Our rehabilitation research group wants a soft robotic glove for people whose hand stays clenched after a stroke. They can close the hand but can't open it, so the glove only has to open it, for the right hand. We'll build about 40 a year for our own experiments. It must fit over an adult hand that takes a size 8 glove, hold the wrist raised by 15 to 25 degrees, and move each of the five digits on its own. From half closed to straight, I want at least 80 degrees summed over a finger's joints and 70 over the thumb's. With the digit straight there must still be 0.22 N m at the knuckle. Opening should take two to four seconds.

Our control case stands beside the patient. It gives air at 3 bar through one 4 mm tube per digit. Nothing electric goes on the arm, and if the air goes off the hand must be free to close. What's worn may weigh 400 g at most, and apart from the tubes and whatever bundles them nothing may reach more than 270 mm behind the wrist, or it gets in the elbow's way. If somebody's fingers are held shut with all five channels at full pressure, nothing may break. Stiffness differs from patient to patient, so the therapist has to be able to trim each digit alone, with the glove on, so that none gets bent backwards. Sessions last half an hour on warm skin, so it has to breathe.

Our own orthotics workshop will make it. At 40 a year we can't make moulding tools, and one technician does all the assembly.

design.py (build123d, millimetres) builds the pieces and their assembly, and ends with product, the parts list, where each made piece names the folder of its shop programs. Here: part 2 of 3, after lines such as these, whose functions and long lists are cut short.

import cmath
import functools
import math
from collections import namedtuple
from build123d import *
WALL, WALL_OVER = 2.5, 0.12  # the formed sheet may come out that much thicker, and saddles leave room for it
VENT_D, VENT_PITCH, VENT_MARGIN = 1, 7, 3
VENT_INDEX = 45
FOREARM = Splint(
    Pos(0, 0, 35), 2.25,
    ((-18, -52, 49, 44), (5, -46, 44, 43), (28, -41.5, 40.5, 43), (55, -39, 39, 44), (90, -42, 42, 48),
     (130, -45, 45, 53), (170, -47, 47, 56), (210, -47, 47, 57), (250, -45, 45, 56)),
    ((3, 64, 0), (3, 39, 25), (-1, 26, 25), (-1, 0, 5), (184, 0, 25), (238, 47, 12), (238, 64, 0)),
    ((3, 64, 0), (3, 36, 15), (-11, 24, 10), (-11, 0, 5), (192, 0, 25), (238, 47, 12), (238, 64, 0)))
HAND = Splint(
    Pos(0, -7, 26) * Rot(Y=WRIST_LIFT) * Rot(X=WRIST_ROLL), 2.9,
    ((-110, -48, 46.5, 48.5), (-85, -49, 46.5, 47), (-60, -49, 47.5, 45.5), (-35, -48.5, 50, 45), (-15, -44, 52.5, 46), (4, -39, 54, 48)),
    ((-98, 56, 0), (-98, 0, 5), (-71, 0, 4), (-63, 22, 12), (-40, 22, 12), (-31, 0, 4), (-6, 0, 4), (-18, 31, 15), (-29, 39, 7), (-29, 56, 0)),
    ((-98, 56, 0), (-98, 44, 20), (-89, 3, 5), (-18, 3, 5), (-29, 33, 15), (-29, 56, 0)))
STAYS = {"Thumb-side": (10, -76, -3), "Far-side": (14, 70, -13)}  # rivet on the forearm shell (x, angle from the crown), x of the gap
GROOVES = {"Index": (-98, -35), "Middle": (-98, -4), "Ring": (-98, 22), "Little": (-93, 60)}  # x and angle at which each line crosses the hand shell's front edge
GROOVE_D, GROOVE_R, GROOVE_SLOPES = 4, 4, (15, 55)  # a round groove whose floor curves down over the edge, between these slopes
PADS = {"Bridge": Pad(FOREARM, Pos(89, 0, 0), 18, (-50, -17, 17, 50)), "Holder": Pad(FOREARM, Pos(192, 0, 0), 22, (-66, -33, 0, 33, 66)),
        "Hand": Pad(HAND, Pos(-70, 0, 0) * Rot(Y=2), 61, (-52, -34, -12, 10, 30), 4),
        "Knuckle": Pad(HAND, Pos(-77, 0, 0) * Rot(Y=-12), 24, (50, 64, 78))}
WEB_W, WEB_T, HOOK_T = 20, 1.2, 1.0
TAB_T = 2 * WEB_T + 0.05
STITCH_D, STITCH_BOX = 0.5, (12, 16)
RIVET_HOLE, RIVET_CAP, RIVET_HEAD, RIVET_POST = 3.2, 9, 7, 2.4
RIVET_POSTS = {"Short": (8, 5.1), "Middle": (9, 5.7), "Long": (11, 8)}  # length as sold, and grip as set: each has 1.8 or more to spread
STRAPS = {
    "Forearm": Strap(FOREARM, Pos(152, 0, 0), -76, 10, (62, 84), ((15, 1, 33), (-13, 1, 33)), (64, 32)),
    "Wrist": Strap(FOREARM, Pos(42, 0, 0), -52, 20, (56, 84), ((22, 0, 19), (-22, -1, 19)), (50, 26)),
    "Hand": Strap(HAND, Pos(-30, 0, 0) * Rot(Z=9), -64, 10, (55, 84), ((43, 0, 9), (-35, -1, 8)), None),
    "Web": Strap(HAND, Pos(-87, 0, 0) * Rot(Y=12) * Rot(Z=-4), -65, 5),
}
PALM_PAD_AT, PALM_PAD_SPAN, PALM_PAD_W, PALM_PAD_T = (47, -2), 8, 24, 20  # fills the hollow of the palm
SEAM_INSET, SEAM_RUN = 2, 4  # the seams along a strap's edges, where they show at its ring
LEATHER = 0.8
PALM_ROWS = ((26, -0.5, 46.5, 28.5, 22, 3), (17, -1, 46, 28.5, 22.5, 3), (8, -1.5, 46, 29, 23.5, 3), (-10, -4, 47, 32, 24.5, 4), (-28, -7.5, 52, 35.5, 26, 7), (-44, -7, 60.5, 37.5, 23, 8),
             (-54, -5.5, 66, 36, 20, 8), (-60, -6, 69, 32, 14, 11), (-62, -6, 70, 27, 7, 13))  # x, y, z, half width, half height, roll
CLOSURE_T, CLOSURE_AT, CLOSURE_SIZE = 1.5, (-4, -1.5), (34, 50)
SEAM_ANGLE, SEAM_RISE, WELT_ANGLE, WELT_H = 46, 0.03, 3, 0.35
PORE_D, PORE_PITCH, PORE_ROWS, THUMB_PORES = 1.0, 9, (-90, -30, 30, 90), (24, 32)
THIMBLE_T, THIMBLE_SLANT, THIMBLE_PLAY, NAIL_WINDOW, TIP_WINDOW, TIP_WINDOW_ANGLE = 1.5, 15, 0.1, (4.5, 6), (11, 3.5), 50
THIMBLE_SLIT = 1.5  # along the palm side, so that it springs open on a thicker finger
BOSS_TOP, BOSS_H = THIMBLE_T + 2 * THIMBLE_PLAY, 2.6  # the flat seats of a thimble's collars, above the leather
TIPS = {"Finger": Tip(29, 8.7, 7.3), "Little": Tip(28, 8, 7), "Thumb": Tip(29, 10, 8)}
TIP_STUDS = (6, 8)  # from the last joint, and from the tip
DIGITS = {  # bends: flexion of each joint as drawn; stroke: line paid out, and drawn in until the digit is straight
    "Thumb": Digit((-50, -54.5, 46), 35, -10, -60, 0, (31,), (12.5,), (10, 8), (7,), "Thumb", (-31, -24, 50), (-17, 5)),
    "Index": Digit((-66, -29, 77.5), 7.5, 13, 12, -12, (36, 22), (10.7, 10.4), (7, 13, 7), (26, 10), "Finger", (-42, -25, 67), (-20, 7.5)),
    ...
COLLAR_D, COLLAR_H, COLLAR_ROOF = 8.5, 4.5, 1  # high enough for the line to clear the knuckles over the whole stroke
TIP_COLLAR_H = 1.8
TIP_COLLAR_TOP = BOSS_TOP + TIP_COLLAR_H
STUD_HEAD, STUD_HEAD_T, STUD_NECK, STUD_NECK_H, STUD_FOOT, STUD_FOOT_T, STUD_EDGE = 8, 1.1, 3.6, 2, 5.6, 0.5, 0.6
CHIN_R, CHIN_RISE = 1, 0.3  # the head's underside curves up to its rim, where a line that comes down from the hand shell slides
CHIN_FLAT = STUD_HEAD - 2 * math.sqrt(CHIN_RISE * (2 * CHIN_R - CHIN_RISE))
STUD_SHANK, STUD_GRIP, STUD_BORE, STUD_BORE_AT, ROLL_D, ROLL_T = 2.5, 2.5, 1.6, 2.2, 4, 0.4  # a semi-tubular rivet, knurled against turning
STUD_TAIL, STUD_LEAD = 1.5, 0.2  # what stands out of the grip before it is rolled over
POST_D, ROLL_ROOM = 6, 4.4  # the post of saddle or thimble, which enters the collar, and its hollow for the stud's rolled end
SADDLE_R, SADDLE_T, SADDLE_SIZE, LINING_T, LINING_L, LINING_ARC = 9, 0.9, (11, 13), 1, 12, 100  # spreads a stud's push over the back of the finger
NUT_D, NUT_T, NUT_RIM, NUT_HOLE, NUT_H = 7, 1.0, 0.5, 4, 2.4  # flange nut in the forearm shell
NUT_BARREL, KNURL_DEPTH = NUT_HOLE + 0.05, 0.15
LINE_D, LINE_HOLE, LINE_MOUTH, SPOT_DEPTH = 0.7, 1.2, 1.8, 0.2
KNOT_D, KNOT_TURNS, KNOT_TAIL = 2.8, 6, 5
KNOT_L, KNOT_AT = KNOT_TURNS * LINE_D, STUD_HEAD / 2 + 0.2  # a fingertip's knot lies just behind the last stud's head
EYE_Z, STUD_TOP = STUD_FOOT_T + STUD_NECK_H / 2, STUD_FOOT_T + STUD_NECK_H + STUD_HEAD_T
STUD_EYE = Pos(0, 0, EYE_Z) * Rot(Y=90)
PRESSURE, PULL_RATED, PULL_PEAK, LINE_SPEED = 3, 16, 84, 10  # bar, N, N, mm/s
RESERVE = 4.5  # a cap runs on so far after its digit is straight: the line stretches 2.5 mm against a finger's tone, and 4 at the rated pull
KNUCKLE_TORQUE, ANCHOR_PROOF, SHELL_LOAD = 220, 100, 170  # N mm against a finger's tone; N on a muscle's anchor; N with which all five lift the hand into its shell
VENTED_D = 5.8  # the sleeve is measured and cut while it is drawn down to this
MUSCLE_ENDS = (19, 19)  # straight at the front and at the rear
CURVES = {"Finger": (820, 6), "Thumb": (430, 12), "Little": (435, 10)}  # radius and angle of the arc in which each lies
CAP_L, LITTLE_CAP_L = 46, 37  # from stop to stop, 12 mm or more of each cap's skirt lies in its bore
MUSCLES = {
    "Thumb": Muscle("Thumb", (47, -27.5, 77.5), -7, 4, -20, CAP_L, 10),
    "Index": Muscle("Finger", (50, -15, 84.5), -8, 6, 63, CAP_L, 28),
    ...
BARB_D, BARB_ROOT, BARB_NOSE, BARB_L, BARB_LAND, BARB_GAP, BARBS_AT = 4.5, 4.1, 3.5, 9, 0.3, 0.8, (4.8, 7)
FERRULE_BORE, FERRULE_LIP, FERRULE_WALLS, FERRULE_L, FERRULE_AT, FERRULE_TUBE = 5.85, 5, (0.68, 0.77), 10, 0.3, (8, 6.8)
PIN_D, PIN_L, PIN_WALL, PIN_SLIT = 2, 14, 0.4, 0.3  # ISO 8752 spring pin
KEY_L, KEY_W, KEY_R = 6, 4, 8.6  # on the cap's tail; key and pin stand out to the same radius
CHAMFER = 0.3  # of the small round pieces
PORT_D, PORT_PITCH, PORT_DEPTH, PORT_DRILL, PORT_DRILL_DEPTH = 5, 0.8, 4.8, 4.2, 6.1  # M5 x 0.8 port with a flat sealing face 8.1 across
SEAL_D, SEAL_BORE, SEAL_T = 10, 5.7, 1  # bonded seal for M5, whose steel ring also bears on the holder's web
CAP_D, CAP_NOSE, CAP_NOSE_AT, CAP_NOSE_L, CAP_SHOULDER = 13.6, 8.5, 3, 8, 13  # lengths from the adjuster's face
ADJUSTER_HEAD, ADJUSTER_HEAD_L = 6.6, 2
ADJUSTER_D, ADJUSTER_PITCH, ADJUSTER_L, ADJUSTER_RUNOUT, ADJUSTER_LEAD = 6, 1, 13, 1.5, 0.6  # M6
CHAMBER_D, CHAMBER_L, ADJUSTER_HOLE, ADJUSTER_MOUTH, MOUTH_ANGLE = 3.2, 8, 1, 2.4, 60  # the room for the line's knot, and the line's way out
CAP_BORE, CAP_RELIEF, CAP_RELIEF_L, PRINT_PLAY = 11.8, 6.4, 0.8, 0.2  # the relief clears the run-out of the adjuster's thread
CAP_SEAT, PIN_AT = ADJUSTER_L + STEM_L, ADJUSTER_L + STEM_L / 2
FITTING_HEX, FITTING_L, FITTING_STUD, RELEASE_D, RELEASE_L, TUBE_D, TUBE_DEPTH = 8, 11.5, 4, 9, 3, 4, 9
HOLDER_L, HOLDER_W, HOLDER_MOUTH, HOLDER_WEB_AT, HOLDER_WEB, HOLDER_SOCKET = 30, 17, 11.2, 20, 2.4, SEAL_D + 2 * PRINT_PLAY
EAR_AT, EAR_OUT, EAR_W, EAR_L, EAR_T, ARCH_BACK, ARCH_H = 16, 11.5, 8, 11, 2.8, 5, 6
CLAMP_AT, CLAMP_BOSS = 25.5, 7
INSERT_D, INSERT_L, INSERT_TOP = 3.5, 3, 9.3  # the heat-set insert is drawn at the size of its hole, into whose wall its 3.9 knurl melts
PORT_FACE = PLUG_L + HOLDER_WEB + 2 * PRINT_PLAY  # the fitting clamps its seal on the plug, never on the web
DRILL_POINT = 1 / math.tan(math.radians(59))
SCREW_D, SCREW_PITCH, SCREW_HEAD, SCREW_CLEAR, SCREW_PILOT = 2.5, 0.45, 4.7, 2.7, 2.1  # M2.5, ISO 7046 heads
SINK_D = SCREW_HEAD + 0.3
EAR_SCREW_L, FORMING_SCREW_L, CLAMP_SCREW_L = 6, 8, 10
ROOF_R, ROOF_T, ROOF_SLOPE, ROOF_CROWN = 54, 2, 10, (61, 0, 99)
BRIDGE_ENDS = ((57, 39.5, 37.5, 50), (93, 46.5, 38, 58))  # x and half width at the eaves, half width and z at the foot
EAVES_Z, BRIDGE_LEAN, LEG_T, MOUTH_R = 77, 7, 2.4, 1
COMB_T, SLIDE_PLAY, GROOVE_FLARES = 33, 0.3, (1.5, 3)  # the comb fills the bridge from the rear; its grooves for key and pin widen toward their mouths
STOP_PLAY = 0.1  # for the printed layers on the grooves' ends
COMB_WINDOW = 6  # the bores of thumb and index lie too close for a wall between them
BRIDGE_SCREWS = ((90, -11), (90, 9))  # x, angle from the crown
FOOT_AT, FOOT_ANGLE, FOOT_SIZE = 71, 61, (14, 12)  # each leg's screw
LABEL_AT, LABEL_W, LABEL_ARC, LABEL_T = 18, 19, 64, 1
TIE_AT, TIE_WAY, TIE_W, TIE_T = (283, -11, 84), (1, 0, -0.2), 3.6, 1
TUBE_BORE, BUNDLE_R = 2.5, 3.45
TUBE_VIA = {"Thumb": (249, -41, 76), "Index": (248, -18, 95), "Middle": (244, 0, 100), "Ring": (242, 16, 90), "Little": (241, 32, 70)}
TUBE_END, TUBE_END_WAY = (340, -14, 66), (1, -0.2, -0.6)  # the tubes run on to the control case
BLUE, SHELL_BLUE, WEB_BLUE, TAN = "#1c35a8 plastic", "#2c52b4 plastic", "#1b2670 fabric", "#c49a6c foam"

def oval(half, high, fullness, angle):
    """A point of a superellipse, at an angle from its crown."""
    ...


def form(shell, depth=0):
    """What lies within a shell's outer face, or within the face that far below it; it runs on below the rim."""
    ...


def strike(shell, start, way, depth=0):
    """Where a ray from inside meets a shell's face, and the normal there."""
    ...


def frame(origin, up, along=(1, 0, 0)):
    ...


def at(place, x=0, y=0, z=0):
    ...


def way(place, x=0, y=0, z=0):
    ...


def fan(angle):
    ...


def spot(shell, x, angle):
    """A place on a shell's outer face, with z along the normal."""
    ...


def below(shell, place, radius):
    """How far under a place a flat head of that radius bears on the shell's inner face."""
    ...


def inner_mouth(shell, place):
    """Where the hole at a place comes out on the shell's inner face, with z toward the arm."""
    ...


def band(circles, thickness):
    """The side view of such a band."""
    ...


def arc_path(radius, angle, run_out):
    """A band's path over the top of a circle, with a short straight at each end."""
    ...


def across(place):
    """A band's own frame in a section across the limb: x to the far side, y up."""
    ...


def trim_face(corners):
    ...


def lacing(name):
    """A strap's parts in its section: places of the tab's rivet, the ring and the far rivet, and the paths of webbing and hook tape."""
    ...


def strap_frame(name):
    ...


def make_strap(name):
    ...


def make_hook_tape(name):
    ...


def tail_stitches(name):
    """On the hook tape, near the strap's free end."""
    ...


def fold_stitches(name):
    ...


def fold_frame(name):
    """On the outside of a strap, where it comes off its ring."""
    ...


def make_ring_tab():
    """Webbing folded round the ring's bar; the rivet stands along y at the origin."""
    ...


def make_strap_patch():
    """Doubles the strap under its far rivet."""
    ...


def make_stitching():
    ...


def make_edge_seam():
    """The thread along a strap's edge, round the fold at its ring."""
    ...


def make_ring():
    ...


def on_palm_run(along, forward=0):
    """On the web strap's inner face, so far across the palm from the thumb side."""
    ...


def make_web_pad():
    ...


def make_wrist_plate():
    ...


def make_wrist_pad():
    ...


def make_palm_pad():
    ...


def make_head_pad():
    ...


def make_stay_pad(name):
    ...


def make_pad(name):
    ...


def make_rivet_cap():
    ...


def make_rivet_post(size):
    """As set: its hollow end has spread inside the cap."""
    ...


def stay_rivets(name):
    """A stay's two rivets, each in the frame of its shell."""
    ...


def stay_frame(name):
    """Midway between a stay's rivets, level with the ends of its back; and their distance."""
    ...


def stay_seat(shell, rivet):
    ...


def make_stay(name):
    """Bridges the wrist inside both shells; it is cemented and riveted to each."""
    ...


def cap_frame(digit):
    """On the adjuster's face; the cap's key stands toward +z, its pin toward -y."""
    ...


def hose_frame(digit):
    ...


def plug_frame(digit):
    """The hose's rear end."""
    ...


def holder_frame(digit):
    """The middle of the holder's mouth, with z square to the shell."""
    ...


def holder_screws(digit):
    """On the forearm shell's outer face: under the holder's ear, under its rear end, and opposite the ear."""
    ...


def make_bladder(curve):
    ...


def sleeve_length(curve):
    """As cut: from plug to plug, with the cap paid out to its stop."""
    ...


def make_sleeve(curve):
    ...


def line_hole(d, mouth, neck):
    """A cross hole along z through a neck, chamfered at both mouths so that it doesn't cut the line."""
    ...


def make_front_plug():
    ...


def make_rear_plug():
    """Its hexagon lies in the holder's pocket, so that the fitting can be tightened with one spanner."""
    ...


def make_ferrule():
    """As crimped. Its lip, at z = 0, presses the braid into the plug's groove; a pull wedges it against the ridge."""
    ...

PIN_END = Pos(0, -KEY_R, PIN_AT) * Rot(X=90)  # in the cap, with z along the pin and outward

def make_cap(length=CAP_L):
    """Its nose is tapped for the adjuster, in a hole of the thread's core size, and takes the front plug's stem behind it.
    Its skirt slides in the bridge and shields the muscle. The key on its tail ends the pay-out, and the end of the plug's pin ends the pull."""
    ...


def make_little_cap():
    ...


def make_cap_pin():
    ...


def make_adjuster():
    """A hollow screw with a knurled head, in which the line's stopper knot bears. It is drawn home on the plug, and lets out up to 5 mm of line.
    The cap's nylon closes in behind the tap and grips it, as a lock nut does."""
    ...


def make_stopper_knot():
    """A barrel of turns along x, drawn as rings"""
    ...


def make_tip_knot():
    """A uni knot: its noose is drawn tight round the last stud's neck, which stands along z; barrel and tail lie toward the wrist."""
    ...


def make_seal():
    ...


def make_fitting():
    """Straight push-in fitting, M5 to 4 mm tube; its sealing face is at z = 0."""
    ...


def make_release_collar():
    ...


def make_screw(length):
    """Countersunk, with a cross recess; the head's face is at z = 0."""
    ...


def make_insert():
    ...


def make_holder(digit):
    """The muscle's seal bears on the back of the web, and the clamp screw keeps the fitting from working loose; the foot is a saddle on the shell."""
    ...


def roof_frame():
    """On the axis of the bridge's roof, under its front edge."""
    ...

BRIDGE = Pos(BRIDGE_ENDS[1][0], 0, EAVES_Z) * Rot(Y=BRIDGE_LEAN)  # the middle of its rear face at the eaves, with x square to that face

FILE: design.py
def bridge_room(leg, roof):
    """What lies under the roof and between the legs, that far inside their outer faces."""
    sections = []
    for (x, eaves, foot, z), beyond in zip(BRIDGE_ENDS, (-leg, leg)):
        end = BRIDGE.inverse() * Pos(x + beyond / 10, 0, EAVES_Z) * Rot(Y=BRIDGE_LEAN)
        side = [(eaves - leg, 35), (eaves - leg, 0), (foot - leg, z - EAVES_Z)]
        sections.append(Wire.make_polygon([at(end, 0, y, h) for y, h in side + [(-y, h) for y, h in side[::-1]]]))
    with BuildPart() as room:
        add(Solid.make_loft(sections, ruled=True))
        with Locations(BRIDGE.inverse() * roof_frame()):
            Cylinder(ROOF_R - roof, 4 * ROOF_R, rotation=(0, 90, 0), mode=Mode.INTERSECT)
    return room.part


def bridge_feet():
    """The legs' screws, on the forearm shell's outer face."""
    return [spot(FOREARM, FOOT_AT, side * FOOT_ANGLE) for side in (-1, 1)]


def travel(digit):
    """A cap's way from stop to stop."""
    paid_out, straight = DIGITS[digit].stroke
    return paid_out, straight + RESERVE


def passage(digit):
    """A cap's bore, with a groove from the rear for its key and one from the front for its pin; the grooves' ends are the stops."""
    key, pin = MUSCLES[digit].cap - KEY_L + travel(digit)[0] - STOP_PLAY, PIN_AT + PIN_D / 2 + travel(digit)[1] + STOP_PLAY
    with BuildPart() as room:
        Cylinder(CAP_D / 2 + SLIDE_PLAY, 3 * CAP_L, rotation=(0, 90, 0))
        for plane, end, run, width, flare in zip((Plane.XY, Plane.XZ), (key, pin), (COMB_T, -COMB_T), (KEY_W, PIN_D), GROOVE_FLARES):
            narrow = width / 2 + SLIDE_PLAY
            wide = narrow + COMB_T * math.tan(math.radians(flare))
            with BuildSketch(plane):
                Polygon((end, narrow), (end, -narrow), (end + run, -wide), (end + run, wide), align=None)
            extrude(amount=KEY_R + SLIDE_PLAY, dir=plane.z_dir)
    return room.part


def make_bridge():
    """A roof on two screwed legs, and under it a comb that guides each cap in a bore and takes two more screws."""
    local = BRIDGE.inverse()
    feet = [local * FOREARM.place * foot * Pos(0, 0, EAR_T) for foot in bridge_feet()]
    thumb, index = [local * cap_frame(digit) * Pos(CAP_L / 2, 0, 0) for digit in ("Thumb", "Index")]
    with BuildPart() as comb:
        Box(2 * COMB_T, 4 * ROOF_R, 4 * ROOF_R)
    room = bridge_room(LEG_T, ROOF_T)
    with BuildPart() as bridge:
        add(bridge_room(0, 0))
        add(room - comb.part, mode=Mode.SUBTRACT)
        with BuildSketch(*[Plane(foot) for foot in feet]):
            RectangleRounded(*FOOT_SIZE, 4)
        extrude(amount=-2 * EAR_T)
        with Locations(*feet):
            Cylinder((SCREW_CLEAR + PRINT_PLAY) / 2, 4 * EAR_T, mode=Mode.SUBTRACT)
            Cone(0, SINK_D, SINK_D, mode=Mode.SUBTRACT)
        add(local * FOREARM.place * form(FOREARM, -WALL_OVER), mode=Mode.SUBTRACT)
        mouth = bridge.faces().filter_by(GeomType.PLANE).sort_by(Axis.X)[0]
        fillet(mouth.edges().filter_by(lambda edge: room.distance_to(edge @ 0.5) < 0.01), MOUTH_R)
        for digit in DIGITS:
            add(local * cap_frame(digit) * passage(digit), mode=Mode.SUBTRACT)
        with Locations(frame(thumb.position, way(thumb, x=1), index.position - thumb.position)):
            Box(CAP_D, COMB_WINDOW, 2 * CAP_L, align=(Align.MIN, Align.CENTER, Align.CENTER), mode=Mode.SUBTRACT)
        with Locations(*[local * FOREARM.place * spot(FOREARM, *screw) for screw in BRIDGE_SCREWS]):
            Cylinder(SCREW_PILOT / 2, 2 * (FORMING_SCREW_L - WALL + 1), mode=Mode.SUBTRACT)
    return bridge.part


def label_path():
    return arc_path(ROOF_R + LABEL_T / 2, LABEL_ARC, 1.5)


def make_label():
    with BuildPart() as label:
        extrude(band(label_path(), LABEL_T), LABEL_W / 2, both=True)
    return label.part


def port_frame(digit):
    """The rear plug's sealing face, with z toward the elbow."""
    return holder_frame(digit) * Pos(HOLDER_WEB_AT + HOLDER_WEB, 0, 0) * Rot(Y=90)


def tube_lane(digit, origin, heading):
    """The five tubes lie round a ring in the bundle, in the order of their holders."""
    return frame(origin, heading, (0, 1, 0)) * Rot(Z=-72 * list(DIGITS).index(digit) - 126) * Pos(BUNDLE_R, 0, 0)


def make_air_tube(digit):
    """It starts at z = 0, on the floor of its fitting."""
    local = (port_frame(digit) * Pos(0, 0, SEAL_T + FITTING_L - TUBE_DEPTH)).inverse()
    tie, end = local * tube_lane(digit, TIE_AT, TIE_WAY), local * tube_lane(digit, TUBE_END, TUBE_END_WAY)
    out, into, past = Vector(0, 0, TUBE_DEPTH + RELEASE_L + 1), at(tie, z=-TIE_W), at(tie, z=TIE_W)
    with BuildPart() as tube:
        with BuildLine():
            Line((0, 0, 0), out)
            Spline(out, at(local, *TUBE_VIA[digit]), into, tangents=((0, 0, 1), way(tie, z=1)))
            Line(into, past)
            Spline(past, end.position, tangents=(way(tie, z=1), way(end, z=1)))
        with BuildSketch():
            Circle(TUBE_D / 2)
            Circle(TUBE_BORE / 2, mode=Mode.SUBTRACT)
        sweep()
    return tube.part


def make_cable_tie():
    inside = BUNDLE_R + TUBE_D / 2 - 0.03
    with BuildPart() as tie:
        Cylinder(inside + TIE_T, TIE_W)
        with Locations((inside + 2.5, 0, 0)):
            Box(4.5, 5, TIE_W + 2)
            Box(TIE_T, 11, TIE_W)
        Cylinder(inside, 2 * TIE_W, mode=Mode.SUBTRACT)
    return tie.part


# ---------------------------------------------------------------- Shells
def nut_places():
    """On the forearm shell's outer face: under the holders' ears, and under the bridge's feet."""
    return [holder_screws(digit)[0] for digit in DIGITS] + bridge_feet()


def fixing_holes(shell):
    """Places on the outer face, with diameter, and whether the hole is countersunk from inside."""
    holes = [(strap_frame(n) * p, RIVET_HOLE, False) for n, s in STRAPS.items() if s.shell is shell for p in (lacing(n).tab, lacing(n).end)]
    if shell is FOREARM:
        holes += [(stay_rivets(n)[0], RIVET_HOLE, False) for n in STAYS]
        holes += [(p, NUT_HOLE, False) for p in nut_places()]
        holes += [(p, SCREW_CLEAR, True) for p in [holder_screws(digit)[1] for digit in DIGITS] + [spot(FOREARM, *screw) for screw in BRIDGE_SCREWS]]
    return holes


def indexed(normal):
    """Of the directions from which a shell is drilled, the nearest to a normal, as its angle from the crown."""
    return VENT_INDEX * round(math.degrees(math.atan2(normal.Y, normal.Z)) / VENT_INDEX)


@functools.cache
def groove_frame(digit):
    """On the axis round which a line's groove curves, with x the way the line runs and z out of the hand shell."""
    edge, (first, last) = spot(HAND, *GROOVES[digit]), map(math.radians, GROOVE_SLOPES)
    heading = edge.position - at(HAND.place.inverse(), *MUSCLES[digit].tip)
    return frame(edge.position, way(edge, z=1), heading) * Pos(-GROOVE_R * math.sin(last), 0, -GROOVE_R * math.cos(first))


def vents(shell):
    """Staggered rows from the crown down both flanks, clear of the edges, the grooves and the fixing holes."""
    taken, places = [p.position for p, _, _ in fixing_holes(shell)] + [spot(HAND, *g).position for g in GROOVES.values() if shell is HAND], []
    first, last = shell.thumb_side[0][0] - 2 * VENT_MARGIN, shell.thumb_side[-1][0] + 6 * VENT_MARGIN * (shell is HAND)
    for row in range(int((last - first) / VENT_PITCH) + 1):
        x = first + row * VENT_PITCH
        for side, trim in ((-1, trim_face(shell.thumb_side)), (1, trim_face(shell.far_side))):
            reach = strike(shell, (x, 0, 0), fan(0))[0].Z
            angle = math.degrees(VENT_PITCH / reach) * (0.5 if row % 2 else side > 0)
            while angle < 87:
                point, normal = strike(shell, (x, 0, 0), fan(side * angle))
                seen = Vector(x, 0, point.Z - WALL * normal.Z)
                if trim.is_inside(seen) and trim.outer_wire().distance_to(seen) > VENT_MARGIN and min((point - p).length for p in taken) > 2 * VENT_MARGIN:
                    places.append(frame(point, fan(indexed(normal))))
                angle += math.degrees(VENT_PITCH / math.hypot(point.Y, point.Z))
    return places


def make_shell(shell):
    with BuildPart() as outline:
        extrude(trim_face(shell.thumb_side), 70, dir=(0, -1, 0))
        extrude(trim_face(shell.far_side), 70, dir=(0, 1, 0))
    with BuildPart() as sheet:
        add(form(shell))
        add(form(shell, WALL), mode=Mode.SUBTRACT)
        add(outline.part, mode=Mode.INTERSECT)
        for place, d, sunk in fixing_holes(shell):
            with Locations(inner_mouth(shell, place)):
                Cylinder(d / 2, 4 * WALL, mode=Mode.SUBTRACT)
                if sunk:
                    with Locations((0, 0, 0.5)):
                        Cone(0, SINK_D / 2 + 0.5, SINK_D / 2 + 0.5, align=(Align.CENTER, Align.CENTER, Align.MAX), mode=Mode.SUBTRACT)
        with Locations(*vents(shell)):
            Cylinder(VENT_D / 2, 3.5 * WALL, mode=Mode.SUBTRACT)
    return sheet.part


def make_forearm_shell():
    return make_shell(FOREARM)


def make_hand_shell():
    with BuildPart() as groove:
        with BuildSketch(Plane.YZ):
            with Locations((0, GROOVE_R + GROOVE_D / 2)):
                Circle(GROOVE_D / 2)
        revolve(axis=Axis.Y, revolution_arc=90)
    with BuildPart() as shell:
        add(make_shell(HAND))
        with Locations(*[groove_frame(digit) for digit in GROOVES]):
            add(groove.part, mode=Mode.SUBTRACT)
    return shell.part


# ---------------------------------------------------------------- Glove. A phalanx is built along +x from its joint, with its back toward +z.
def joint_frames(digit):
    d = DIGITS[digit]
    frames = [Pos(d.knuckle) * Rot(Z=180 + d.spread) * Rot(Y=-d.rise) * Rot(X=d.roll)]
    for length, bend in zip(d.bones, d.bends[1:]):
        frames.append(frames[-1] * Pos(length, 0, 0) * Rot(Y=bend))
    return frames


def crease(digit, k):
    """The section at a joint, halfway between the two bones."""
    return joint_frames(digit)[k] * Rot(Y=-DIGITS[digit].bends[k] / 2) * Rot(X=DIGITS[digit].twist)


def finger_section(place, radius, welt, rise=SEAM_RISE):
    """Back, two sides and palm of a finger stall; outside, a welt runs along each of the four seams."""
    arc = lambda a, b, middle: Edge.make_three_point_arc(*[at(place, *(fan(t) * r)) for t, r in ((a, radius * (1 + rise)), ((a + b) / 2, middle), (b, radius * (1 + rise)))])
    seams, gap = [-SEAM_ANGLE, SEAM_ANGLE, 180 - SEAM_ANGLE, 180 + SEAM_ANGLE, 360 - SEAM_ANGLE], WELT_ANGLE * welt
    panels = [arc(a + gap, b - gap, radius * (1 - rise)) for a, b in zip(seams, seams[1:])]
    return Wire(panels + [arc(a - gap, a + gap, radius * (1 + rise) + WELT_H) for a in seams[1:] if welt])


@functools.cache
def stall(digit, k, inset):
    d, local = DIGITS[digit], joint_frames(digit)[k].inverse()
    last = k == len(d.bones) - 1
    r0, r1 = d.radii[k] - inset, (TIPS[d.tip].root if last else d.radii[k + 1]) - inset
    bow = d.bones[k] * math.radians(d.bends[k] + d.bends[k + 1]) / 16
    return Solid.make_loft([finger_section(local * crease(digit, k), r0, not inset),
                            finger_section(Pos(d.bones[k] / 2, 0, bow) * Rot(X=d.twist), (r0 + r1) / 2 + 0.15, not inset),
                            finger_section(local * crease(digit, k + 1), r1, not inset, 0 if last else SEAM_RISE)])


def tip_radius(tip, x):
    return tip.root + (tip.end - tip.root) * x / (tip.length - tip.end)


def tip_body(tip, grow):
    with BuildPart() as body:
        with BuildSketch():
            with BuildLine():
                side = Polyline((tip.length + grow, 0), (-4, 0), (-4, tip_radius(tip, -4) + grow), (tip.length - tip.end, tip.end + grow))
                RadiusArc(side @ 1, side @ 0, tip.end + grow)
            make_face()
        revolve(axis=Axis.X)
    return body.part


def tip_seats(tip):
    """The two studs' places on the leather of a last phalanx."""
    taper = math.degrees(math.atan((tip.root - tip.end) / (tip.length - tip.end)))
    return [Pos(x, 0, tip_radius(tip, x)) * Rot(Y=taper) for x in (TIP_STUDS[0], tip.length - TIP_STUDS[1] - 0.5)]


@functools.cache
def bone_seat(digit, k):
    d = DIGITS[digit]
    ray = Axis((d.studs[k], 0, 0), way(Rot(X=d.twist), z=1))
    return frame(*max(stall(digit, k, 0).find_intersection_points(ray), key=lambda h: h[0].Z))


def tip_frame(digit):
    return joint_frames(digit)[-1] * Rot(X=DIGITS[digit].twist)


def studs(digit):
    """From the knuckle out: each stud's phalanx, its place on the leather, and what lies between leather and collar."""
    frames, last = joint_frames(digit), len(DIGITS[digit].bones)
    return [(k, frames[k] * bone_seat(digit, k), 0) for k in range(last)] + [(last, tip_frame(digit) * seat, BOSS_TOP) for seat in tip_seats(TIPS[DIGITS[digit].tip])]


def stud_frame(seat, lift):
    """On top of a stud's collar."""
    return seat * Pos(0, 0, TIP_COLLAR_TOP if lift else COLLAR_H)


def make_glove_phalanx(digit, k):
    d = DIGITS[digit]
    pores = [Pos(x, 0, 0) * Rot(X=d.twist + a) for x in range(4, d.bones[k] - 2, PORE_PITCH) for a in PORE_ROWS if digit != "Index"]
    with BuildPart() as leather:
        add(stall(digit, k, 0))
        add(stall(digit, k, LEATHER), mode=Mode.SUBTRACT)
        with Locations(bone_seat(digit, k)):
            Cylinder(POST_D / 2, 6 * LEATHER, mode=Mode.SUBTRACT)
        if pores:
            with Locations(*pores):
                Cylinder(PORE_D / 2, 2 * d.radii[k], align=(Align.CENTER, Align.CENTER, Align.MIN), mode=Mode.SUBTRACT)
    return leather.part


def make_glove_tip(digit):
    tip = TIPS[DIGITS[digit].tip]
    with BuildPart() as leather:
        add(tip_body(tip, 0))
        add(tip_body(tip, -LEATHER), mode=Mode.SUBTRACT)
        split(bisect_by=Plane(tip_frame(digit).inverse() * crease(digit, -1) * Rot(Y=90)), keep=Keep.TOP)
    return leather.part


@functools.cache
def palm(inset):
    sections = []
    for k, (x, y, z, half, high, roll) in enumerate(PALM_ROWS):
        place = Pos(x + inset * ((k == 0) + (k == len(PALM_ROWS) - 1)), y, z) * Rot(X=-roll)
        points = [at(place, 0, *oval(half - inset, high - inset, 2.4, a)) for a in range(-180, 180, 20)]
        sections.append(Wire([Edge.make_spline(points, periodic=True, parameters=list(range(len(points) + 1)))]))
    return Solid.make_loft(sections)


def root_frame(digit):
    """Inside the palm, with x toward the digit's first joint."""
    root, end = Vector(DIGITS[digit].root), crease(digit, 0)
    along = (end.position - root).normalized()
    return frame(root, way(end, z=1) - along * along.dot(way(end, z=1)), along)


def digit_root(digit, inset):
    """From inside the palm to the digit's first joint; the thumb's seams run on over it."""
    radius, thumb = DIGITS[digit].radii[0], digit == "Thumb"
    ends = ((root_frame(digit) * Pos(inset, 0, 0), radius * (1.25 if thumb else 0.75)), (crease(digit, 0), radius))
    return Solid.make_loft([finger_section(place, r - inset, thumb and not inset) for place, r in ends])


def make_glove_hand():
    with BuildPart() as leather:
        add(palm(0))
        for digit in DIGITS:
            add(digit_root(digit, 0))
        for digit in DIGITS:
            add(digit_root(digit, LEATHER), mode=Mode.SUBTRACT)
        add(palm(LEATHER), mode=Mode.SUBTRACT)
        with Locations(*[root_frame("Thumb") * Pos(x, 0, 0) * Rot(X=a) for x in THUMB_PORES for a in PORE_ROWS[1:3]]):
            Cylinder(PORE_D / 2, 2 * DIGITS["Thumb"].radii[0], align=(Align.CENTER, Align.CENTER, Align.MIN), mode=Mode.SUBTRACT)
    return leather.part


def make_glove_closure():
    with BuildPart() as tab:
        with BuildSketch(Plane.XY.offset(PALM_ROWS[0][2] + 5)):
            with Locations(CLOSURE_AT):
                RectangleRounded(*CLOSURE_SIZE, 12)
        extrude(amount=35)
        add(palm(-CLOSURE_T), mode=Mode.INTERSECT)
        add(palm(0), mode=Mode.SUBTRACT)
    return tab.part


def stud_post(low, top):
    """Rises from so far above the leather to the roof of a collar whose top is given."""
    with BuildPart() as post:
        with BuildSketch(Plane.XY.offset(low)):
            Circle(POST_D / 2)
        extrude(amount=top - COLLAR_ROOF - low)
        chamfer(post.edges().sort_by(Axis.Z)[-1], CHAMFER)
    return post.part


def stud_hole(top):
    """Through a post, with room underneath for the stud's rolled end."""
    with BuildPart() as hole:
        with Locations((0, 0, top - STUD_GRIP)):
            Cylinder(STUD_SHANK / 2, STUD_GRIP, align=(Align.CENTER, Align.CENTER, Align.MIN))
            Cylinder(ROLL_ROOM / 2, COLLAR_H, align=(Align.CENTER, Align.CENTER, Align.MAX))
    return hole.part


def make_thimble(size):
    """Carries the last two studs outside the leather, and spreads the line's pull over the fingertip; it has a window over the nail and one at the tip."""
    tip = TIPS[size]
    seats = tip_seats(tip)
    with BuildPart() as thimble:
        add(tip_body(tip, THIMBLE_T + THIMBLE_PLAY))
        with BuildSketch(Plane.XY):
            with Locations(((seats[0].position.X + seats[1].position.X) / 2, 0)):
                Ellipse(*NAIL_WINDOW)
        extrude(amount=2 * tip.root, mode=Mode.SUBTRACT)
        with Locations(*[seat * Pos(0, 0, BOSS_TOP) for seat in seats]):
            Cylinder(COLLAR_D / 2 - CHAMFER, BOSS_H, align=(Align.CENTER, Align.CENTER, Align.MAX))
        with Locations(*seats):
            add(stud_post(BOSS_TOP, TIP_COLLAR_TOP))
            add(stud_hole(TIP_COLLAR_TOP), mode=Mode.SUBTRACT)
        add(tip_body(tip, THIMBLE_PLAY), mode=Mode.SUBTRACT)
        with BuildSketch(Plane(Pos(tip.length - tip.end, 0, 0) * Rot(Y=TIP_WINDOW_ANGLE))):
            SlotOverall(*TIP_WINDOW, rotation=90)
        extrude(amount=2 * tip.end, mode=Mode.SUBTRACT)
        with BuildSketch(Plane.XY):
            SlotCenterToCenter(2 * (tip.length - tip.end), THIMBLE_SLIT)
        extrude(amount=-2 * tip.root, mode=Mode.SUBTRACT)
        split(bisect_by=Plane(Pos(0.8, 0, tip.root) * Rot(Y=90 - THIMBLE_SLANT)), keep=Keep.TOP)
    return thimble.part


def make_saddle():
    """Lies inside the finger stall, curved to it; z = 0 is the leather's outer face."""
    with BuildPart() as saddle:
        with BuildSketch(Plane.YZ):
            with Locations((0, -LEATHER - SADDLE_R)):
                Circle(SADDLE_R)
                Circle(SADDLE_R - SADDLE_T, mode=Mode.SUBTRACT)
        extrude(amount=SADDLE_SIZE[0], both=True)
        with BuildSketch():
            RectangleRounded(*SADDLE_SIZE, 3)
        extrude(amount=-SADDLE_R, mode=Mode.INTERSECT)
        add(stud_post(-LEATHER - 0.8 * SADDLE_T, COLLAR_H))
        add(stud_hole(COLLAR_H), mode=Mode.SUBTRACT)
    return saddle.part


def lining_path():
    return arc_path(SADDLE_R - SADDLE_T - LINING_T / 2, LINING_ARC, 1)


def make_saddle_lining():
    with BuildPart() as lining:
        extrude(band(lining_path(), LINING_T), LINING_L / 2, both=True)
    return lining.part


def make_collar(height=COLLAR_H):
    """The post of saddle or thimble enters from below, the stud's shank from above."""
    with BuildPart() as collar:
        Cylinder(COLLAR_D / 2, height, align=(Align.CENTER, Align.CENTER, Align.MIN))
        chamfer(collar.edges().filter_by(GeomType.CIRCLE), CHAMFER)
        Cylinder((POST_D + PRINT_PLAY) / 2, height - COLLAR_ROOF, align=(Align.CENTER, Align.CENTER, Align.MIN), mode=Mode.SUBTRACT)
        Hole((STUD_SHANK + PRINT_PLAY) / 2)
    return collar.part


def make_tip_collar():
    return make_collar(TIP_COLLAR_H)


def make_stud(tail=0):
    """Its foot bears on the collar at z = 0; the line runs along x through its neck. With a tail it is the blank, before its hollow end is rolled over.
    A pin through the eye aims it along the finger while it is pressed in and set on a horn, and the knurl keeps it so."""
    r, bore, chin = STUD_SHANK / 2, STUD_BORE / 2, STUD_FOOT_T + STUD_NECK_H
    rolled = [(bore, -STUD_GRIP - ROLL_T), (ROLL_D / 2, -STUD_GRIP - ROLL_T), (ROLL_D / 2, -STUD_GRIP), (r, -STUD_GRIP)]
    straight = [(bore, -STUD_GRIP - tail), (r - STUD_LEAD, -STUD_GRIP - tail), (r, STUD_LEAD - STUD_GRIP - tail)]
    with BuildPart() as stud:
        with BuildSketch(Plane.XZ) as half:
            with BuildLine():
                outline = Polyline((STUD_HEAD / 2, chin + CHIN_RISE), (STUD_HEAD / 2, STUD_TOP), (0, STUD_TOP), (0, bore * DRILL_POINT - STUD_BORE_AT), (bore, -STUD_BORE_AT),
                                   *(straight if tail else rolled), (r, 0), (STUD_FOOT / 2, 0), (STUD_FOOT / 2, STUD_FOOT_T),
                                   (STUD_NECK / 2, STUD_FOOT_T), (STUD_NECK / 2, chin), (CHIN_FLAT / 2, chin))
                TangentArc(outline @ 1, outline @ 0, tangent=(1, 0))
            make_face()
            fillet(half.vertices().group_by(Axis.X)[-1].sort_by(Axis.Y)[-1], STUD_EDGE)
        revolve(axis=Axis.Z)
        add(STUD_EYE * line_hole(LINE_HOLE, LINE_MOUTH, STUD_NECK), mode=Mode.SUBTRACT)
    return stud.part


def make_flange_nut():
    """Its low flange lies toward the arm, under z = 0; its screw draws the knurled barrel into the shell."""
    with BuildPart() as nut:
        with BuildSketch(Plane.XZ):
            r = NUT_BARREL / 2
            Polygon((SCREW_D / 2, -NUT_T), (NUT_D / 2, -NUT_T), (NUT_D / 2, NUT_RIM - NUT_T), (r, 0), (r, NUT_H - CHAMFER), (r - CHAMFER, NUT_H), (SCREW_D / 2, NUT_H), align=None)
        revolve(axis=Axis.Z)
    return nut.part


# ---------------------------------------------------------------- Assembly
if __name__ == "__main__":
    REARWARD, FORWARD = Rot(Y=90), Rot(Y=-90)
    PHALANGES = {digit: ("proximal", "middle")[:len(d.bones)] + ("tip",) for digit, d in DIGITS.items()}
    ALL_STUDS = [(digit, *stud) for digit in DIGITS for stud in studs(digit)]
    SECTION = {name: s.shell.place * strap_frame(name) for name, s in STRAPS.items()}
    EARS = [FOREARM.place * p for p in nut_places()]
    SUNK = [FOREARM.place * inner_mouth(FOREARM, p) for p, _, sunk in fixing_holes(FOREARM) if sunk]
    NUTS = [FOREARM.place * p * Pos(0, 0, -below(FOREARM, p, NUT_HOLE / 2)) for p in nut_places()]
    SADDLES = [seat for _, _, seat, lift in ALL_STUDS if not lift]
    TIE = frame(TIE_AT, TIE_WAY, (0, 1, 0.6))

    # Rivets: the size of each, and the place of its post's head inside the shell
    RIVETS, HEAD_PADS, SEAMS = {}, [], {}

    for k, (name, s) in enumerate(STRAPS.items(), 1):
        for side, sewn in (("tab", f"Ring tab-{k}"), ("end", f"Strap patch-{k}")):
            place = strap_frame(name) * getattr(lacing(name), side)
            SEAMS[name, side] = (s.shell.place * place * Pos(0, 0, TAB_T), sewn)
            if name == "Hand":
                RIVETS[name, side] = ("Long", HAND.place * stay_seat(HAND, place))
            else:
                RIVETS[name, side] = ("Middle" if (name, side) == ("Web", "tab") else "Short", s.shell.place * place * Pos(0, 0, -below(s.shell, place, RIVET_HEAD / 2)))
                HEAD_PADS.append((s.shell, s.shell.place * inner_mouth(s.shell, place)))
    RIVETS |= {(name, "stay"): ("Middle", FOREARM.place * stay_seat(FOREARM, stay_rivets(name)[0])) for name in STAYS}
    POSTS = {size: [key for key in RIVETS if RIVETS[key][0] == size] for size in RIVET_POSTS}
    HEAD_PADS += [(FOREARM, FOREARM.place * inner_mouth(FOREARM, foot)) for foot in bridge_feet()]
    SEAMS |= {(name, "tail"): (SECTION[name] * tail_stitches(name), f"{name} hook tape-1") for name, s in STRAPS.items() if s.tail}
    SEAMS["Forearm", "fold"] = (SECTION["Forearm"] * fold_stitches("Forearm"), "Forearm strap-1")
    EDGE_SEAMS = [(name, SECTION[name] * fold_frame(name) * Pos(0, side * (WEB_W / 2 - SEAM_INSET), 0)) for name in ("Wrist", "Hand", "Web") for side in (-1, 1)]
    NOOSE = {digit: stud_frame(*studs(digit)[-1][1:]) * Pos(0, 0, EYE_Z) for digit in DIGITS}
    STOPPER = {digit: cap_frame(digit) * Pos(ADJUSTER_L - CHAMBER_L - (CHAMBER_D - KNOT_D + LINE_D) / 2 * DRILL_POINT, 0, 0) for digit in DIGITS}

    stud, collar, tip_collar, thimble = make_stud(), make_collar(), make_tip_collar(), make_thimble("Finger")
    saddle, lining, nut, head_pad = make_saddle(), make_saddle_lining(), make_flange_nut(), make_head_pad()
    front_plug, rear_plug, ferrule, cap = make_front_plug(), make_rear_plug(), make_ferrule(), make_cap()
    adjuster, cap_pin, stopper_knot, tip_knot, edge_seam = make_adjuster(), make_cap_pin(), make_stopper_knot(), make_tip_knot(), make_edge_seam()
    seal, fitting, release, bladder, sleeve = make_seal(), make_fitting(), make_release_collar(), make_bladder("Finger"), make_sleeve("Finger")
    tab, patch, ring, stitching = make_ring_tab(), make_strap_patch(), make_ring(), make_stitching()
    ear_screw, forming_screw, clamp_screw, insert = make_screw(EAR_SCREW_L), make_screw(FORMING_SCREW_L), make_screw(CLAMP_SCREW_L), make_insert()
    rivet_cap, short_post, middle_post, long_post = make_rivet_cap(), make_rivet_post("Short"), make_rivet_post("Middle"), make_rivet_post("Long")
    FINGERS = ("Index", "Middle", "Ring")
    PORT = {digit: port_frame(digit) for digit in DIGITS}
    FITTED = {digit: port * Pos(0, 0, SEAL_T) for digit, port in PORT.items()}
    TUBE = {digit: place * Pos(0, 0, FITTING_L - TUBE_DEPTH) for digit, place in FITTED.items()}
    PADDED = {name: pad.shell.place * across(pad.place) for name, pad in PADS.items()}

    assembly = Compound(children=[
        FOREARM.place * make_forearm_shell(),  # Forearm shell-1
        HAND.place * make_hand_shell(),  # Hand shell-1
        stay_frame("Thumb-side")[0] * make_stay("Thumb-side"),  # Thumb-side stay-1
        stay_frame("Far-side")[0] * make_stay("Far-side"),  # Far-side stay-1
        stay_frame("Thumb-side")[0] * make_stay_pad("Thumb-side"),  # Thumb-side stay pad-1
        stay_frame("Far-side")[0] * make_stay_pad("Far-side"),  # Far-side stay pad-1
        PADDED["Bridge"] * make_pad("Bridge"),  # Bridge pad-1
        PADDED["Holder"] * make_pad("Holder"),  # Holder pad-1
        PADDED["Hand"] * make_pad("Hand"),  # Hand pad-1
        PADDED["Knuckle"] * make_pad("Knuckle"),  # Knuckle pad-1
        *[place * head_pad for _, place in HEAD_PADS],  # Head pad
        BRIDGE * make_bridge(),  # Bridge-1
        across(roof_frame() * Pos(LABEL_AT, 0, 0)) * make_label(),  # Label plate-1
        holder_frame("Thumb") * make_holder("Thumb"),  # Thumb holder-1
        holder_frame("Index") * make_holder("Index"),  # Index holder-1
        holder_frame("Middle") * make_holder("Middle"),  # Middle holder-1
        holder_frame("Ring") * make_holder("Ring"),  # Ring holder-1
        holder_frame("Little") * make_holder("Little"),  # Little holder-1
        *[place * Pos(0, 0, EAR_T) * ear_screw for place in EARS],  # Ear screw
        *[place * nut for place in NUTS],  # Flange nut
        *[holder_frame(digit) * Pos(CLAMP_AT, 0, INSERT_TOP) * insert for digit in DIGITS],  # Insert
        *[place * forming_screw for place in SUNK],  # Forming screw
        *[holder_frame(digit) * Pos(CLAMP_AT, 0, FITTING_HEX / 2 + CLAMP_SCREW_L) * clamp_screw for digit in DIGITS],  # Clamp screw
        hose_frame("Thumb") * make_bladder("Thumb"),  # Thumb bladder-1
        *[hose_frame(digit) * bladder for digit in FINGERS],  # Finger bladder
        hose_frame("Little") * make_bladder("Little"),  # Little bladder-1
        hose_frame("Thumb") * make_sleeve("Thumb"),  # Thumb sleeve-1
        *[hose_frame(digit) * sleeve for digit in FINGERS],  # Finger sleeve
        hose_frame("Little") * make_sleeve("Little"),  # Little sleeve-1
        *[cap_frame(digit) * Pos(CAP_SEAT, 0, 0) * REARWARD * front_plug for digit in DIGITS],  # Front plug
        *[port * Pos(0, 0, -PORT_FACE) * Rot(Y=180) * Rot(Z=90) * rear_plug for port in PORT.values()],  # Rear plug
        *[end * Pos(0, 0, FERRULE_AT) * ferrule for digit in DIGITS for end in (hose_frame(digit) * REARWARD, plug_frame(digit) * FORWARD)],  # Ferrule
        *[cap_frame(digit) * REARWARD * cap for digit in ("Thumb", *FINGERS)],  # Cap
        cap_frame("Little") * REARWARD * make_little_cap(),  # Little cap-1
        *[cap_frame(digit) * REARWARD * PIN_END * cap_pin for digit in DIGITS],  # Cap pin
        *[cap_frame(digit) * REARWARD * adjuster for digit in DIGITS],  # Adjuster
        *[place * stopper_knot for place in STOPPER.values()],  # Stopper knot
        *[place * tip_knot for place in NOOSE.values()],  # Tip knot
        *[port * seal for port in PORT.values()],  # Seal
        *[place * fitting for place in FITTED.values()],  # Fitting
        *[place * Pos(0, 0, FITTING_L + RELEASE_L) * release for place in FITTED.values()],  # Release collar
        Location() * make_glove_hand(),  # Glove hand-1
        Location() * make_glove_closure(),  # Glove closure-1
        joint_frames("Thumb")[0] * make_glove_phalanx("Thumb", 0),  # Glove thumb proximal-1
        tip_frame("Thumb") * make_glove_tip("Thumb"),  # Glove thumb tip-1
        joint_frames("Index")[0] * make_glove_phalanx("Index", 0),  # Glove index proximal-1
        joint_frames("Index")[1] * make_glove_phalanx("Index", 1),  # Glove index middle-1
        tip_frame("Index") * make_glove_tip("Index"),  # Glove index tip-1
        joint_frames("Middle")[0] * make_glove_phalanx("Middle", 0),  # Glove middle proximal-1
        joint_frames("Middle")[1] * make_glove_phalanx("Middle", 1),  # Glove middle middle-1
        tip_frame("Middle") * make_glove_tip("Middle"),  # Glove middle tip-1
        joint_frames("Ring")[0] * make_glove_phalanx("Ring", 0),  # Glove ring proximal-1
        joint_frames("Ring")[1] * make_glove_phalanx("Ring", 1),  # Glove ring middle-1
        tip_frame("Ring") * make_glove_tip("Ring"),  # Glove ring tip-1
        joint_frames("Little")[0] * make_glove_phalanx("Little", 0),  # Glove little proximal-1
        joint_frames("Little")[1] * make_glove_phalanx("Little", 1),  # Glove little middle-1
        tip_frame("Little") * make_glove_tip("Little"),  # Glove little tip-1
        tip_frame("Thumb") * make_thimble("Thumb"),  # Thumb thimble-1
        *[tip_frame(digit) * thimble for digit in FINGERS],  # Finger thimble
        tip_frame("Little") * make_thimble("Little"),  # Little thimble-1
        *[seat * saddle for seat in SADDLES],  # Saddle
        *[across(seat * Pos(0, 0, -LEATHER - SADDLE_R)) * lining for seat in SADDLES],  # Saddle lining
        *[seat * collar for seat in SADDLES],  # Collar
        *[seat * Pos(0, 0, lift) * tip_collar for _, _, seat, lift in ALL_STUDS if lift],  # Tip collar
        *[stud_frame(seat, lift) * stud for _, _, seat, lift in ALL_STUDS],  # Stud
        SECTION["Forearm"] * make_strap("Forearm"),  # Forearm strap-1
        SECTION["Wrist"] * make_strap("Wrist"),  # Wrist strap-1
        SECTION["Hand"] * make_strap("Hand"),  # Hand strap-1
        SECTION["Web"] * make_strap("Web"),  # Web strap-1
        SECTION["Forearm"] * make_hook_tape("Forearm"),  # Forearm hook tape-1
        SECTION["Wrist"] * make_hook_tape("Wrist"),  # Wrist hook tape-1
        SECTION["Hand"] * make_hook_tape("Hand"),  # Hand hook tape-1
        SECTION["Web"] * make_hook_tape("Web"),  # Web hook tape-1
        SECTION["Web"] * on_palm_run(*PALM_PAD_AT) * make_palm_pad(),  # Palm pad-1
        SECTION["Web"] * make_web_pad(),  # Web pad-1
        SECTION["Wrist"] * make_wrist_plate(),  # Wrist plate-1
        SECTION["Wrist"] * make_wrist_pad(),  # Wrist pad-1
        *[SECTION[name] * lacing(name).tab * Rot(X=90) * tab for name in STRAPS],  # Ring tab
        *[SECTION[name] * lacing(name).end * Rot(X=90) * patch for name in STRAPS],  # Strap patch
        *[place * Pos(0, 0, -STITCH_D / 2) * stitching for place, _ in SEAMS.values()],  # Stitching
        *[place * Rot(X=90) * edge_seam for _, place in EDGE_SEAMS],  # Edge seam
        *[SECTION[name] * lacing(name).ring * ring for name in STRAPS],  # Ring
        *[head * Pos(0, 0, RIVET_POSTS[size][1]) * rivet_cap for size, head in RIVETS.values()],  # Rivet cap
        *[RIVETS[key][1] * short_post for key in POSTS["Short"]],  # Short rivet post
        *[RIVETS[key][1] * middle_post for key in POSTS["Middle"]],  # Middle rivet post
        *[RIVETS[key][1] * long_post for key in POSTS["Long"]],  # Long rivet post
        TUBE["Thumb"] * make_air_tube("Thumb"),  # Thumb air tube-1
        TUBE["Index"] * make_air_tube("Index"),  # Index air tube-1
        TUBE["Middle"] * make_air_tube("Middle"),  # Middle air tube-1
        TUBE["Ring"] * make_air_tube("Ring"),  # Ring air tube-1
        TUBE["Little"] * make_air_tube("Little"),  # Little air tube-1
        TIE * make_cable_tie(),  # Cable tie-1
    ])

    # ------------------------------------------------------------ Product
    NUMBER = {digit: k + 1 for k, digit in enumerate(DIGITS)}
    JOINT_NAMES = {digit: ("MCP", "IP") if digit == "Thumb" else ("MCP", "PIP", "DIP") for digit in DIGITS}
    RIVET = {key: (f"Rivet cap-{k}", f"{size} rivet post-{POSTS[size].index(key) + 1}") for k, (key, (size, _)) in enumerate(RIVETS.items(), 1)}
    SEAM = {key: f"Stitching-{k}" for k, key in enumerate(SEAMS, 1)}
    CAPS = {digit: "Little cap-1" if digit == "Little" else f"Cap-{n}" for digit, n in NUMBER.items()}
    SHELLS = {FOREARM.rows: "Forearm shell-1", HAND.rows: "Hand shell-1"}

    def own(piece, digit):
        """A digit's copy of a piece that the three long fingers share."""
        return f"Finger {piece}-{FINGERS.index(digit) + 1}" if digit in FINGERS else f"{digit} {piece}-1"

    def glove(digit, k):
        return f"Glove {digit.lower()} {PHALANGES[digit][k]}-1"

    def under_stud(i):
        """A stud's collar, what it is riveted to, and that piece's lining if it has one."""
        digit, *_, lift = ALL_STUDS[i - 1]
        k = sum(s[-1] == lift for s in ALL_STUDS[:i])
        return (f"Tip collar-{k}", own("thimble", digit)) if lift else (f"Collar-{k}", f"Saddle-{k}", f"Saddle lining-{k}")

    def body(digit, k):
        return f"{digit.lower()} {PHALANGES[digit][k]}"

    def put(copies, place, distance, x=0, y=0, z=0):
        return {"put": copies if isinstance(copies, list) else [copies], "from": list(way(place, x, y, z)), "travel": distance}

    def made(name, material, finish, **more):
        return {name: {"folder": name.lower().replace(" ", "_").replace("-", "_"), "material": material, "finish": finish, **more}}

    def thread(male, d, pitch, start, end):
        return {"male": male, "d": d, "pitch": pitch, "from": [0, 0, start], "to": [0, 0, end]}

    def screw(name, length, pitch):
        return {"bought": f"{name} M2.5x{length}", "material": "stainless steel 304", "finish": "stainless steel", "threads": [thread(True, SCREW_D, pitch, -1.3, -length)]}

    GLOVE = {"bought": "perforated leather sports glove, right hand, size 8", "material": "leather", "finish": "#eeeeea plastic"}
    FITTING = "push-in fitting, straight, M5 to 4 mm tube"
    SLEEVING = "braided polyester sleeving with a silicone skin, expandable from 5 to 12 mm"
    CAP = {"material": "PA12", "finish": "#1f52b0 plastic", "threads": [thread(False, ADJUSTER_D, ADJUSTER_PITCH, CAP_NOSE_AT + CAP_RELIEF_L, ADJUSTER_L)]}
    KNOT = {"bought": f"fluorocarbon line, {LINE_D} mm", "material": "PA6", "finish": "#dfe8f0 plastic"}
    THREAD = {"bought": "polyester sewing thread, tex 70", "material": "fabric", "finish": "#b8c0e0 fabric"}
    pieces = {
        **made("Forearm shell", "PETG", SHELL_BLUE), **made("Hand shell", "PETG", SHELL_BLUE), **made("Wrist plate", "PETG", SHELL_BLUE),  # solid sheet; the wrist plate must become aluminium
        **made("Bridge", "PETG", BLUE), **made("Label plate", "ABS", "#2f74c0 plastic"), **made("Cap", **CAP), **made("Little cap", **CAP),
        **made("Collar", "PETG", "#263f9c plastic"), **made("Tip collar", "PETG", "#263f9c plastic"),
        **made("Saddle", "PA12", "white plastic"), **made("Saddle lining", "foam", TAN),
        **made("Front plug", "aluminium 6061-T6", "aluminium"),
        **made("Adjuster", "aluminium 6061-T6", "#16267c anodised aluminium", threads=[thread(True, ADJUSTER_D, ADJUSTER_PITCH, ADJUSTER_HEAD_L + ADJUSTER_RUNOUT, ADJUSTER_L)]),
        **made("Rear plug", "aluminium 6061-T6", "aluminium", threads=[thread(False, PORT_D, PORT_PITCH, -PORT_FACE, PORT_DEPTH - PORT_FACE)]),
        **made("Ferrule", "stainless steel 304", "stainless steel", set=True),
        **made("Stud", "brass C260", "nickel", set=True),
        **made("Flange nut", "brass C360", "tin", threads=[thread(False, SCREW_D, SCREW_PITCH, NUT_H, -NUT_T)]),  # its screw takes threadlocker
        **made("Ring tab", "fabric", WEB_BLUE), **made("Strap patch", "fabric", WEB_BLUE),
        **made("Ring", "stainless steel 304", "stainless steel"),
        "Glove hand": GLOVE, "Glove closure": {**GLOVE, "material": "fabric", "finish": "black fabric"},
        **{glove(digit, k)[:-2]: GLOVE for digit in DIGITS for k in range(len(PHALANGES[digit]))},
        "Fitting": {"bought": FITTING, "material": "brass C360", "finish": "nickel", "grams": 2.4, "threads": [thread(True, PORT_D, PORT_PITCH, 0, -FITTING_STUD)]},
        "Release collar": {"bought": FITTING, "material": "acetal (POM)", "finish": "#f08a1c plastic"},
        "Seal": {"bought": f"bonded seal M5, {SEAL_BORE} x {SEAL_D} x {SEAL_T}, steel and NBR", "material": "mild steel S235", "finish": "zinc steel"},
        "Ear screw": screw("ISO 7046 countersunk screw", EAR_SCREW_L, SCREW_PITCH),
        "Forming screw": screw("DIN 7500 M countersunk thread-forming screw", FORMING_SCREW_L, -SCREW_PITCH),
        "Clamp screw": screw("ISO 7046 countersunk screw", CLAMP_SCREW_L, SCREW_PITCH),
        "Insert": {"bought": "INSERT M2.5x3"},
        "Rivet cap": {"bought": "cap of a tubular rivet, 9 mm", "material": "brass C260", "finish": "nickel", "grams": 0.25},
        **{f"{size} rivet post": {"bought": f"post of a tubular rivet, {length} mm", "material": "stainless steel 304", "finish": "stainless steel", "grams": 0.25, "set": True}
           for size, (length, _) in RIVET_POSTS.items()},
        "Stitching": THREAD, "Edge seam": THREAD, "Stopper knot": KNOT, "Tip knot": KNOT | {"flexible": True},
        "Cap pin": {"bought": f"ISO 8752 spring pin {PIN_D} x {PIN_L}", "material": "stainless spring steel 301", "finish": "stainless steel"},
        "Cable tie": {"bought": "cable tie 3.6 x 100", "material": "PA6", "finish": "white plastic"},
    }
    for name in STAYS:
        pieces |= made(f"{name} stay", "PETG", "#16205c plastic") | made(f"{name} stay pad", "foam", "black foam")
    for name in (*PADS, "Head", "Palm", "Web", "Wrist"):
        pieces |= made(f"{name} pad", "foam", "#c8ccd0 foam" if name in ("Hand", "Knuckle") else TAN)
    for name in DIGITS:
        pieces |= made(f"{name} holder", "PETG", BLUE)
        pieces[f"{name} air tube"] = {"bought": "polyurethane air tube 4 x 2.5 mm, 10 bar", "material": "TPU", "finish": "#1f7fd6 plastic", "flexible": True}
    for name in CURVES:
        pieces |= made(f"{name} bladder", "silicone", "#e4e0d0 rubber", flexible=True) | made(f"{name} thimble", "PA12", "#1fa3c0 plastic")
        pieces[f"{name} sleeve"] = {"bought": f"{SLEEVING}, cut {sleeve_length(name):.0f} long at {VENTED_D} across", "material": "fabric", "finish": "#6db2cc rubber"}
    for name in STRAPS:
        pieces |= made(f"{name} strap", "fabric", WEB_BLUE) | made(f"{name} hook tape", "fabric", "black fabric")

    bodies = {"splint": ["Forearm shell-1"]}  # the glove's palm counts with it, since the straps hold the hand in its shell
    joints, stops, couples, drives, tools, slings, flows, work, lines, muscle_steps = ([] for _ in range(10))
    loads = [{"on": "Hand shell-1", "newtons": SHELL_LOAD, "way": list(way(HAND.place, z=1)), "at": list((HAND.place * spot(HAND, HAND.rows[2][0], 0)).position)}]
    joins = [["Label plate-1", "Bridge-1", "glue"], ["Palm pad-1", "Web strap-1", "glue"], ["Wrist plate-1", "Wrist strap-1", "glue"], ["Wrist pad-1", "Wrist plate-1", "glue"], ["Web pad-1", "Web strap-1", "sew"],
             *[[f"{name} pad-1", SHELLS[pad.shell.rows], "glue"] for name, pad in PADS.items()],
             *[[f"Head pad-{k}", SHELLS[shell.rows], "glue"] for k, (shell, _) in enumerate(HEAD_PADS, 1)],
             *[[f"{name} stay-1", other, "glue"] for name in STAYS for other in (*SHELLS.values(), f"{name} stay pad-1")],
             *[[post, top, "stake"] for top, post in RIVET.values()],
             *[[f"Flange nut-{k}", "Forearm shell-1", "press"] for k in range(1, len(NUTS) + 1)],
             *[[SEAM[key], sewn, "sew"] for key, (_, sewn) in SEAMS.items()],
             *[[f"Edge seam-{k}", f"{name} strap-1", "sew"] for k, (name, _) in enumerate(EDGE_SEAMS, 1)],
             *[[own("thimble", digit), glove(digit, -1), "glue"] for digit in DIGITS]]
    for k, name in enumerate(STRAPS, 1):
        joins += [[f"Strap patch-{k}", f"{name} strap-1", "sew"], [f"{name} hook tape-1", f"{name} strap-1", "sew"]]
    for i, (digit, k, _, lift) in enumerate(ALL_STUDS, 1):
        _, base, *lined = under_stud(i)
        joins += [[f"Stud-{i}", base, "stake"], *[[base, other, "glue"] for other in (*lined, glove(digit, k)) if not lift]]

    in_bridge = ["Bridge-1", "Label plate-1"]
    for digit, d in DIGITS.items():
        n, muscle, head = NUMBER[digit], f"{digit.lower()} muscle", f"{digit.lower()} cap"
        front, rear, holder, frames = hose_frame(digit), plug_frame(digit), holder_frame(digit), joint_frames(digit)
        hose, braid, plugs, ferrules = own("bladder", digit), own("sleeve", digit), (f"Front plug-{n}", f"Rear plug-{n}"), (f"Ferrule-{2 * n - 1}", f"Ferrule-{2 * n}")
        pin, stopper, noose, last_stud = f"Cap pin-{n}", f"Stopper knot-{n}", f"Tip knot-{n}", max(i for i, s in enumerate(ALL_STUDS, 1) if s[0] == digit)
        bodies[head] = [CAPS[digit], plugs[0], ferrules[0], pin, f"Adjuster-{n}", stopper]
        stops += [{"joint": muscle, "at": end, "between": [copy, "Bridge-1"]} for end, copy in zip(travel(digit), (CAPS[digit], pin))]
        joints.append({"name": muscle, "type": "slide", "on": "splint", "moves": head, "at": list(at(front, MUSCLE_ENDS[0])), "axis": list(way(front, x=1)),
                       "range": list(travel(digit)), "flexes": hose, "holds_by": "load"})
        drives.append({"joint": muscle, "by": [hose, plugs[0]], "rated": PULL_RATED, "peak": PULL_PEAK, "speed": LINE_SPEED})
        loads.append({"on": plugs[1], "newtons": ANCHOR_PROOF, "way": list(way(rear, x=-1)), "at": list(rear.position)})
        work.append({"drive": muscle, "by": "fluid", "out": f"{digit.lower()} MCP", "travel": d.bends[0] * (1 - d.stroke[0] / d.stroke[1]), "newtons": KNUCKLE_TORQUE, "rated": PULL_RATED})
        slings.append([braid, "splint", head])
        # The insert is pressed in hot, and the fitting's collet grips the tube
        joins += [[f"Insert-{n}", f"{digit} holder-1", "press"], *[[soft, plug, "crimp"] for plug in plugs for soft in (hose, braid)], *[[ferrule, braid, "crimp"] for ferrule in ferrules],
                  [pin, plugs[0], "press"], [pin, CAPS[digit], "press"], [noose, f"Stud-{last_stud}", "linked"],
                  [f"Release collar-{n}", f"Fitting-{n}", "snap"], [f"{digit} air tube-1", f"Fitting-{n}", "clamp"], ["Cable tie-1", f"{digit} air tube-1", "tie"]]
        flows.append({"of": "air", "bar": PRESSURE, "in": list(at(tube_lane(digit, TUBE_END, TUBE_END_WAY), z=-1)), "out": list(at(front, BARB_L + 2)), "bore": 2})
        # The wearer's joints are the pivots. The line only opens them and the flexors close them; how they share its travel is fixed here
        # The joints end at straight; the rest of the cap's travel goes into the line's stretch.
        for k, joint in enumerate(JOINT_NAMES[digit]):
            name, ratio = f"{digit.lower()} {joint}", d.bends[k] / d.stroke[1]
            bodies[body(digit, k)] = [glove(digit, k), *{copy: None for i, s in enumerate(ALL_STUDS, 1) if s[:2] == (digit, k) for copy in (f"Stud-{i}", *under_stud(i))}]
            joints.append({"name": name, "type": "hinge", "on": body(digit, k - 1) if k else "splint", "moves": body(digit, k), "at": list(frames[k].position),
                           "axis": list(way(frames[k], y=-1)), "range": [ratio * end for end in d.stroke], "flexes": glove(digit, k)})
            couples.append({"follows": name, "drive": muscle, "ratio": ratio, "cable": True})
        bodies[body(digit, -1)].append(noose)
        tools.append({"on": own("thimble", digit), "at": list(at(frames[-1], TIPS[d.tip].length)), "payload_kg": 0.3})  # it lifts nothing: this is the digit's resistance

        eyes = [[body(digit, k), list(at(stud_frame(seat, lift), z=EYE_Z)), list(way(seat, x=1))] for k, seat, lift in studs(digit)[:-1]]
        nose = cap_frame(digit).position
        rubs = [at(HAND.place * groove_frame(digit) * Rot(Y=GROOVE_SLOPES[0]), z=GROOVE_R + LINE_D)] if digit in GROOVES else []
        aim = list(((rubs or [Vector(eyes[0][1])])[0] - nose).normalized())
        lines.append({"d": LINE_D, "finish": "#dfe8f0 plastic", "through": [
            [head, list(STOPPER[digit].position), list(way(front, x=-1))], [head, list(nose), aim], *[["splint", list(p), aim] for p in rubs], *eyes,
            [body(digit, -1), list(at(NOOSE[digit], -KNOT_AT - KNOT_L)), list(way(NOOSE[digit], x=1))]]})
        # Both plugs go into the bare bladder, in sight. The braid is drawn over them and bunched between their shoulders, and the ferrules follow over the front plug and are crimped.
        # The muscle enters the bridge from the rear, and is pinned while its cap is pushed out at the front.
        steps = [{"put": [hose]}, put(plugs[0], front, 15, x=-1), put(plugs[1], rear, 15, x=1), {"put": [braid], "in_place": "threaded"},
                 {"put": [ferrules[1]], "along": braid}, put(ferrules[0], front, 20, x=-1), put(f"{digit} holder-1", holder, 30, x=1), put(f"Insert-{n}", holder, 6, z=1),
                 put(f"Seal-{n}", holder, 15, x=1), put([f"Fitting-{n}", f"Release collar-{n}"], holder, 15, x=1), put(f"Clamp screw-{n}", holder, 12, z=1),
                 put(CAPS[digit], front, 40, x=-1)]
        muscle_steps += [{"group": muscle, "steps": steps}, put(f"@{muscle}", front, 60, x=1),
                         put(pin, cap_frame(digit), PIN_L, y=-1) | {"aside": dict.fromkeys(in_bridge, list(way(front, x=-d.stroke[0])))}]
        in_bridge += [pin, *[copy for step in steps for copy in step["put"]]]
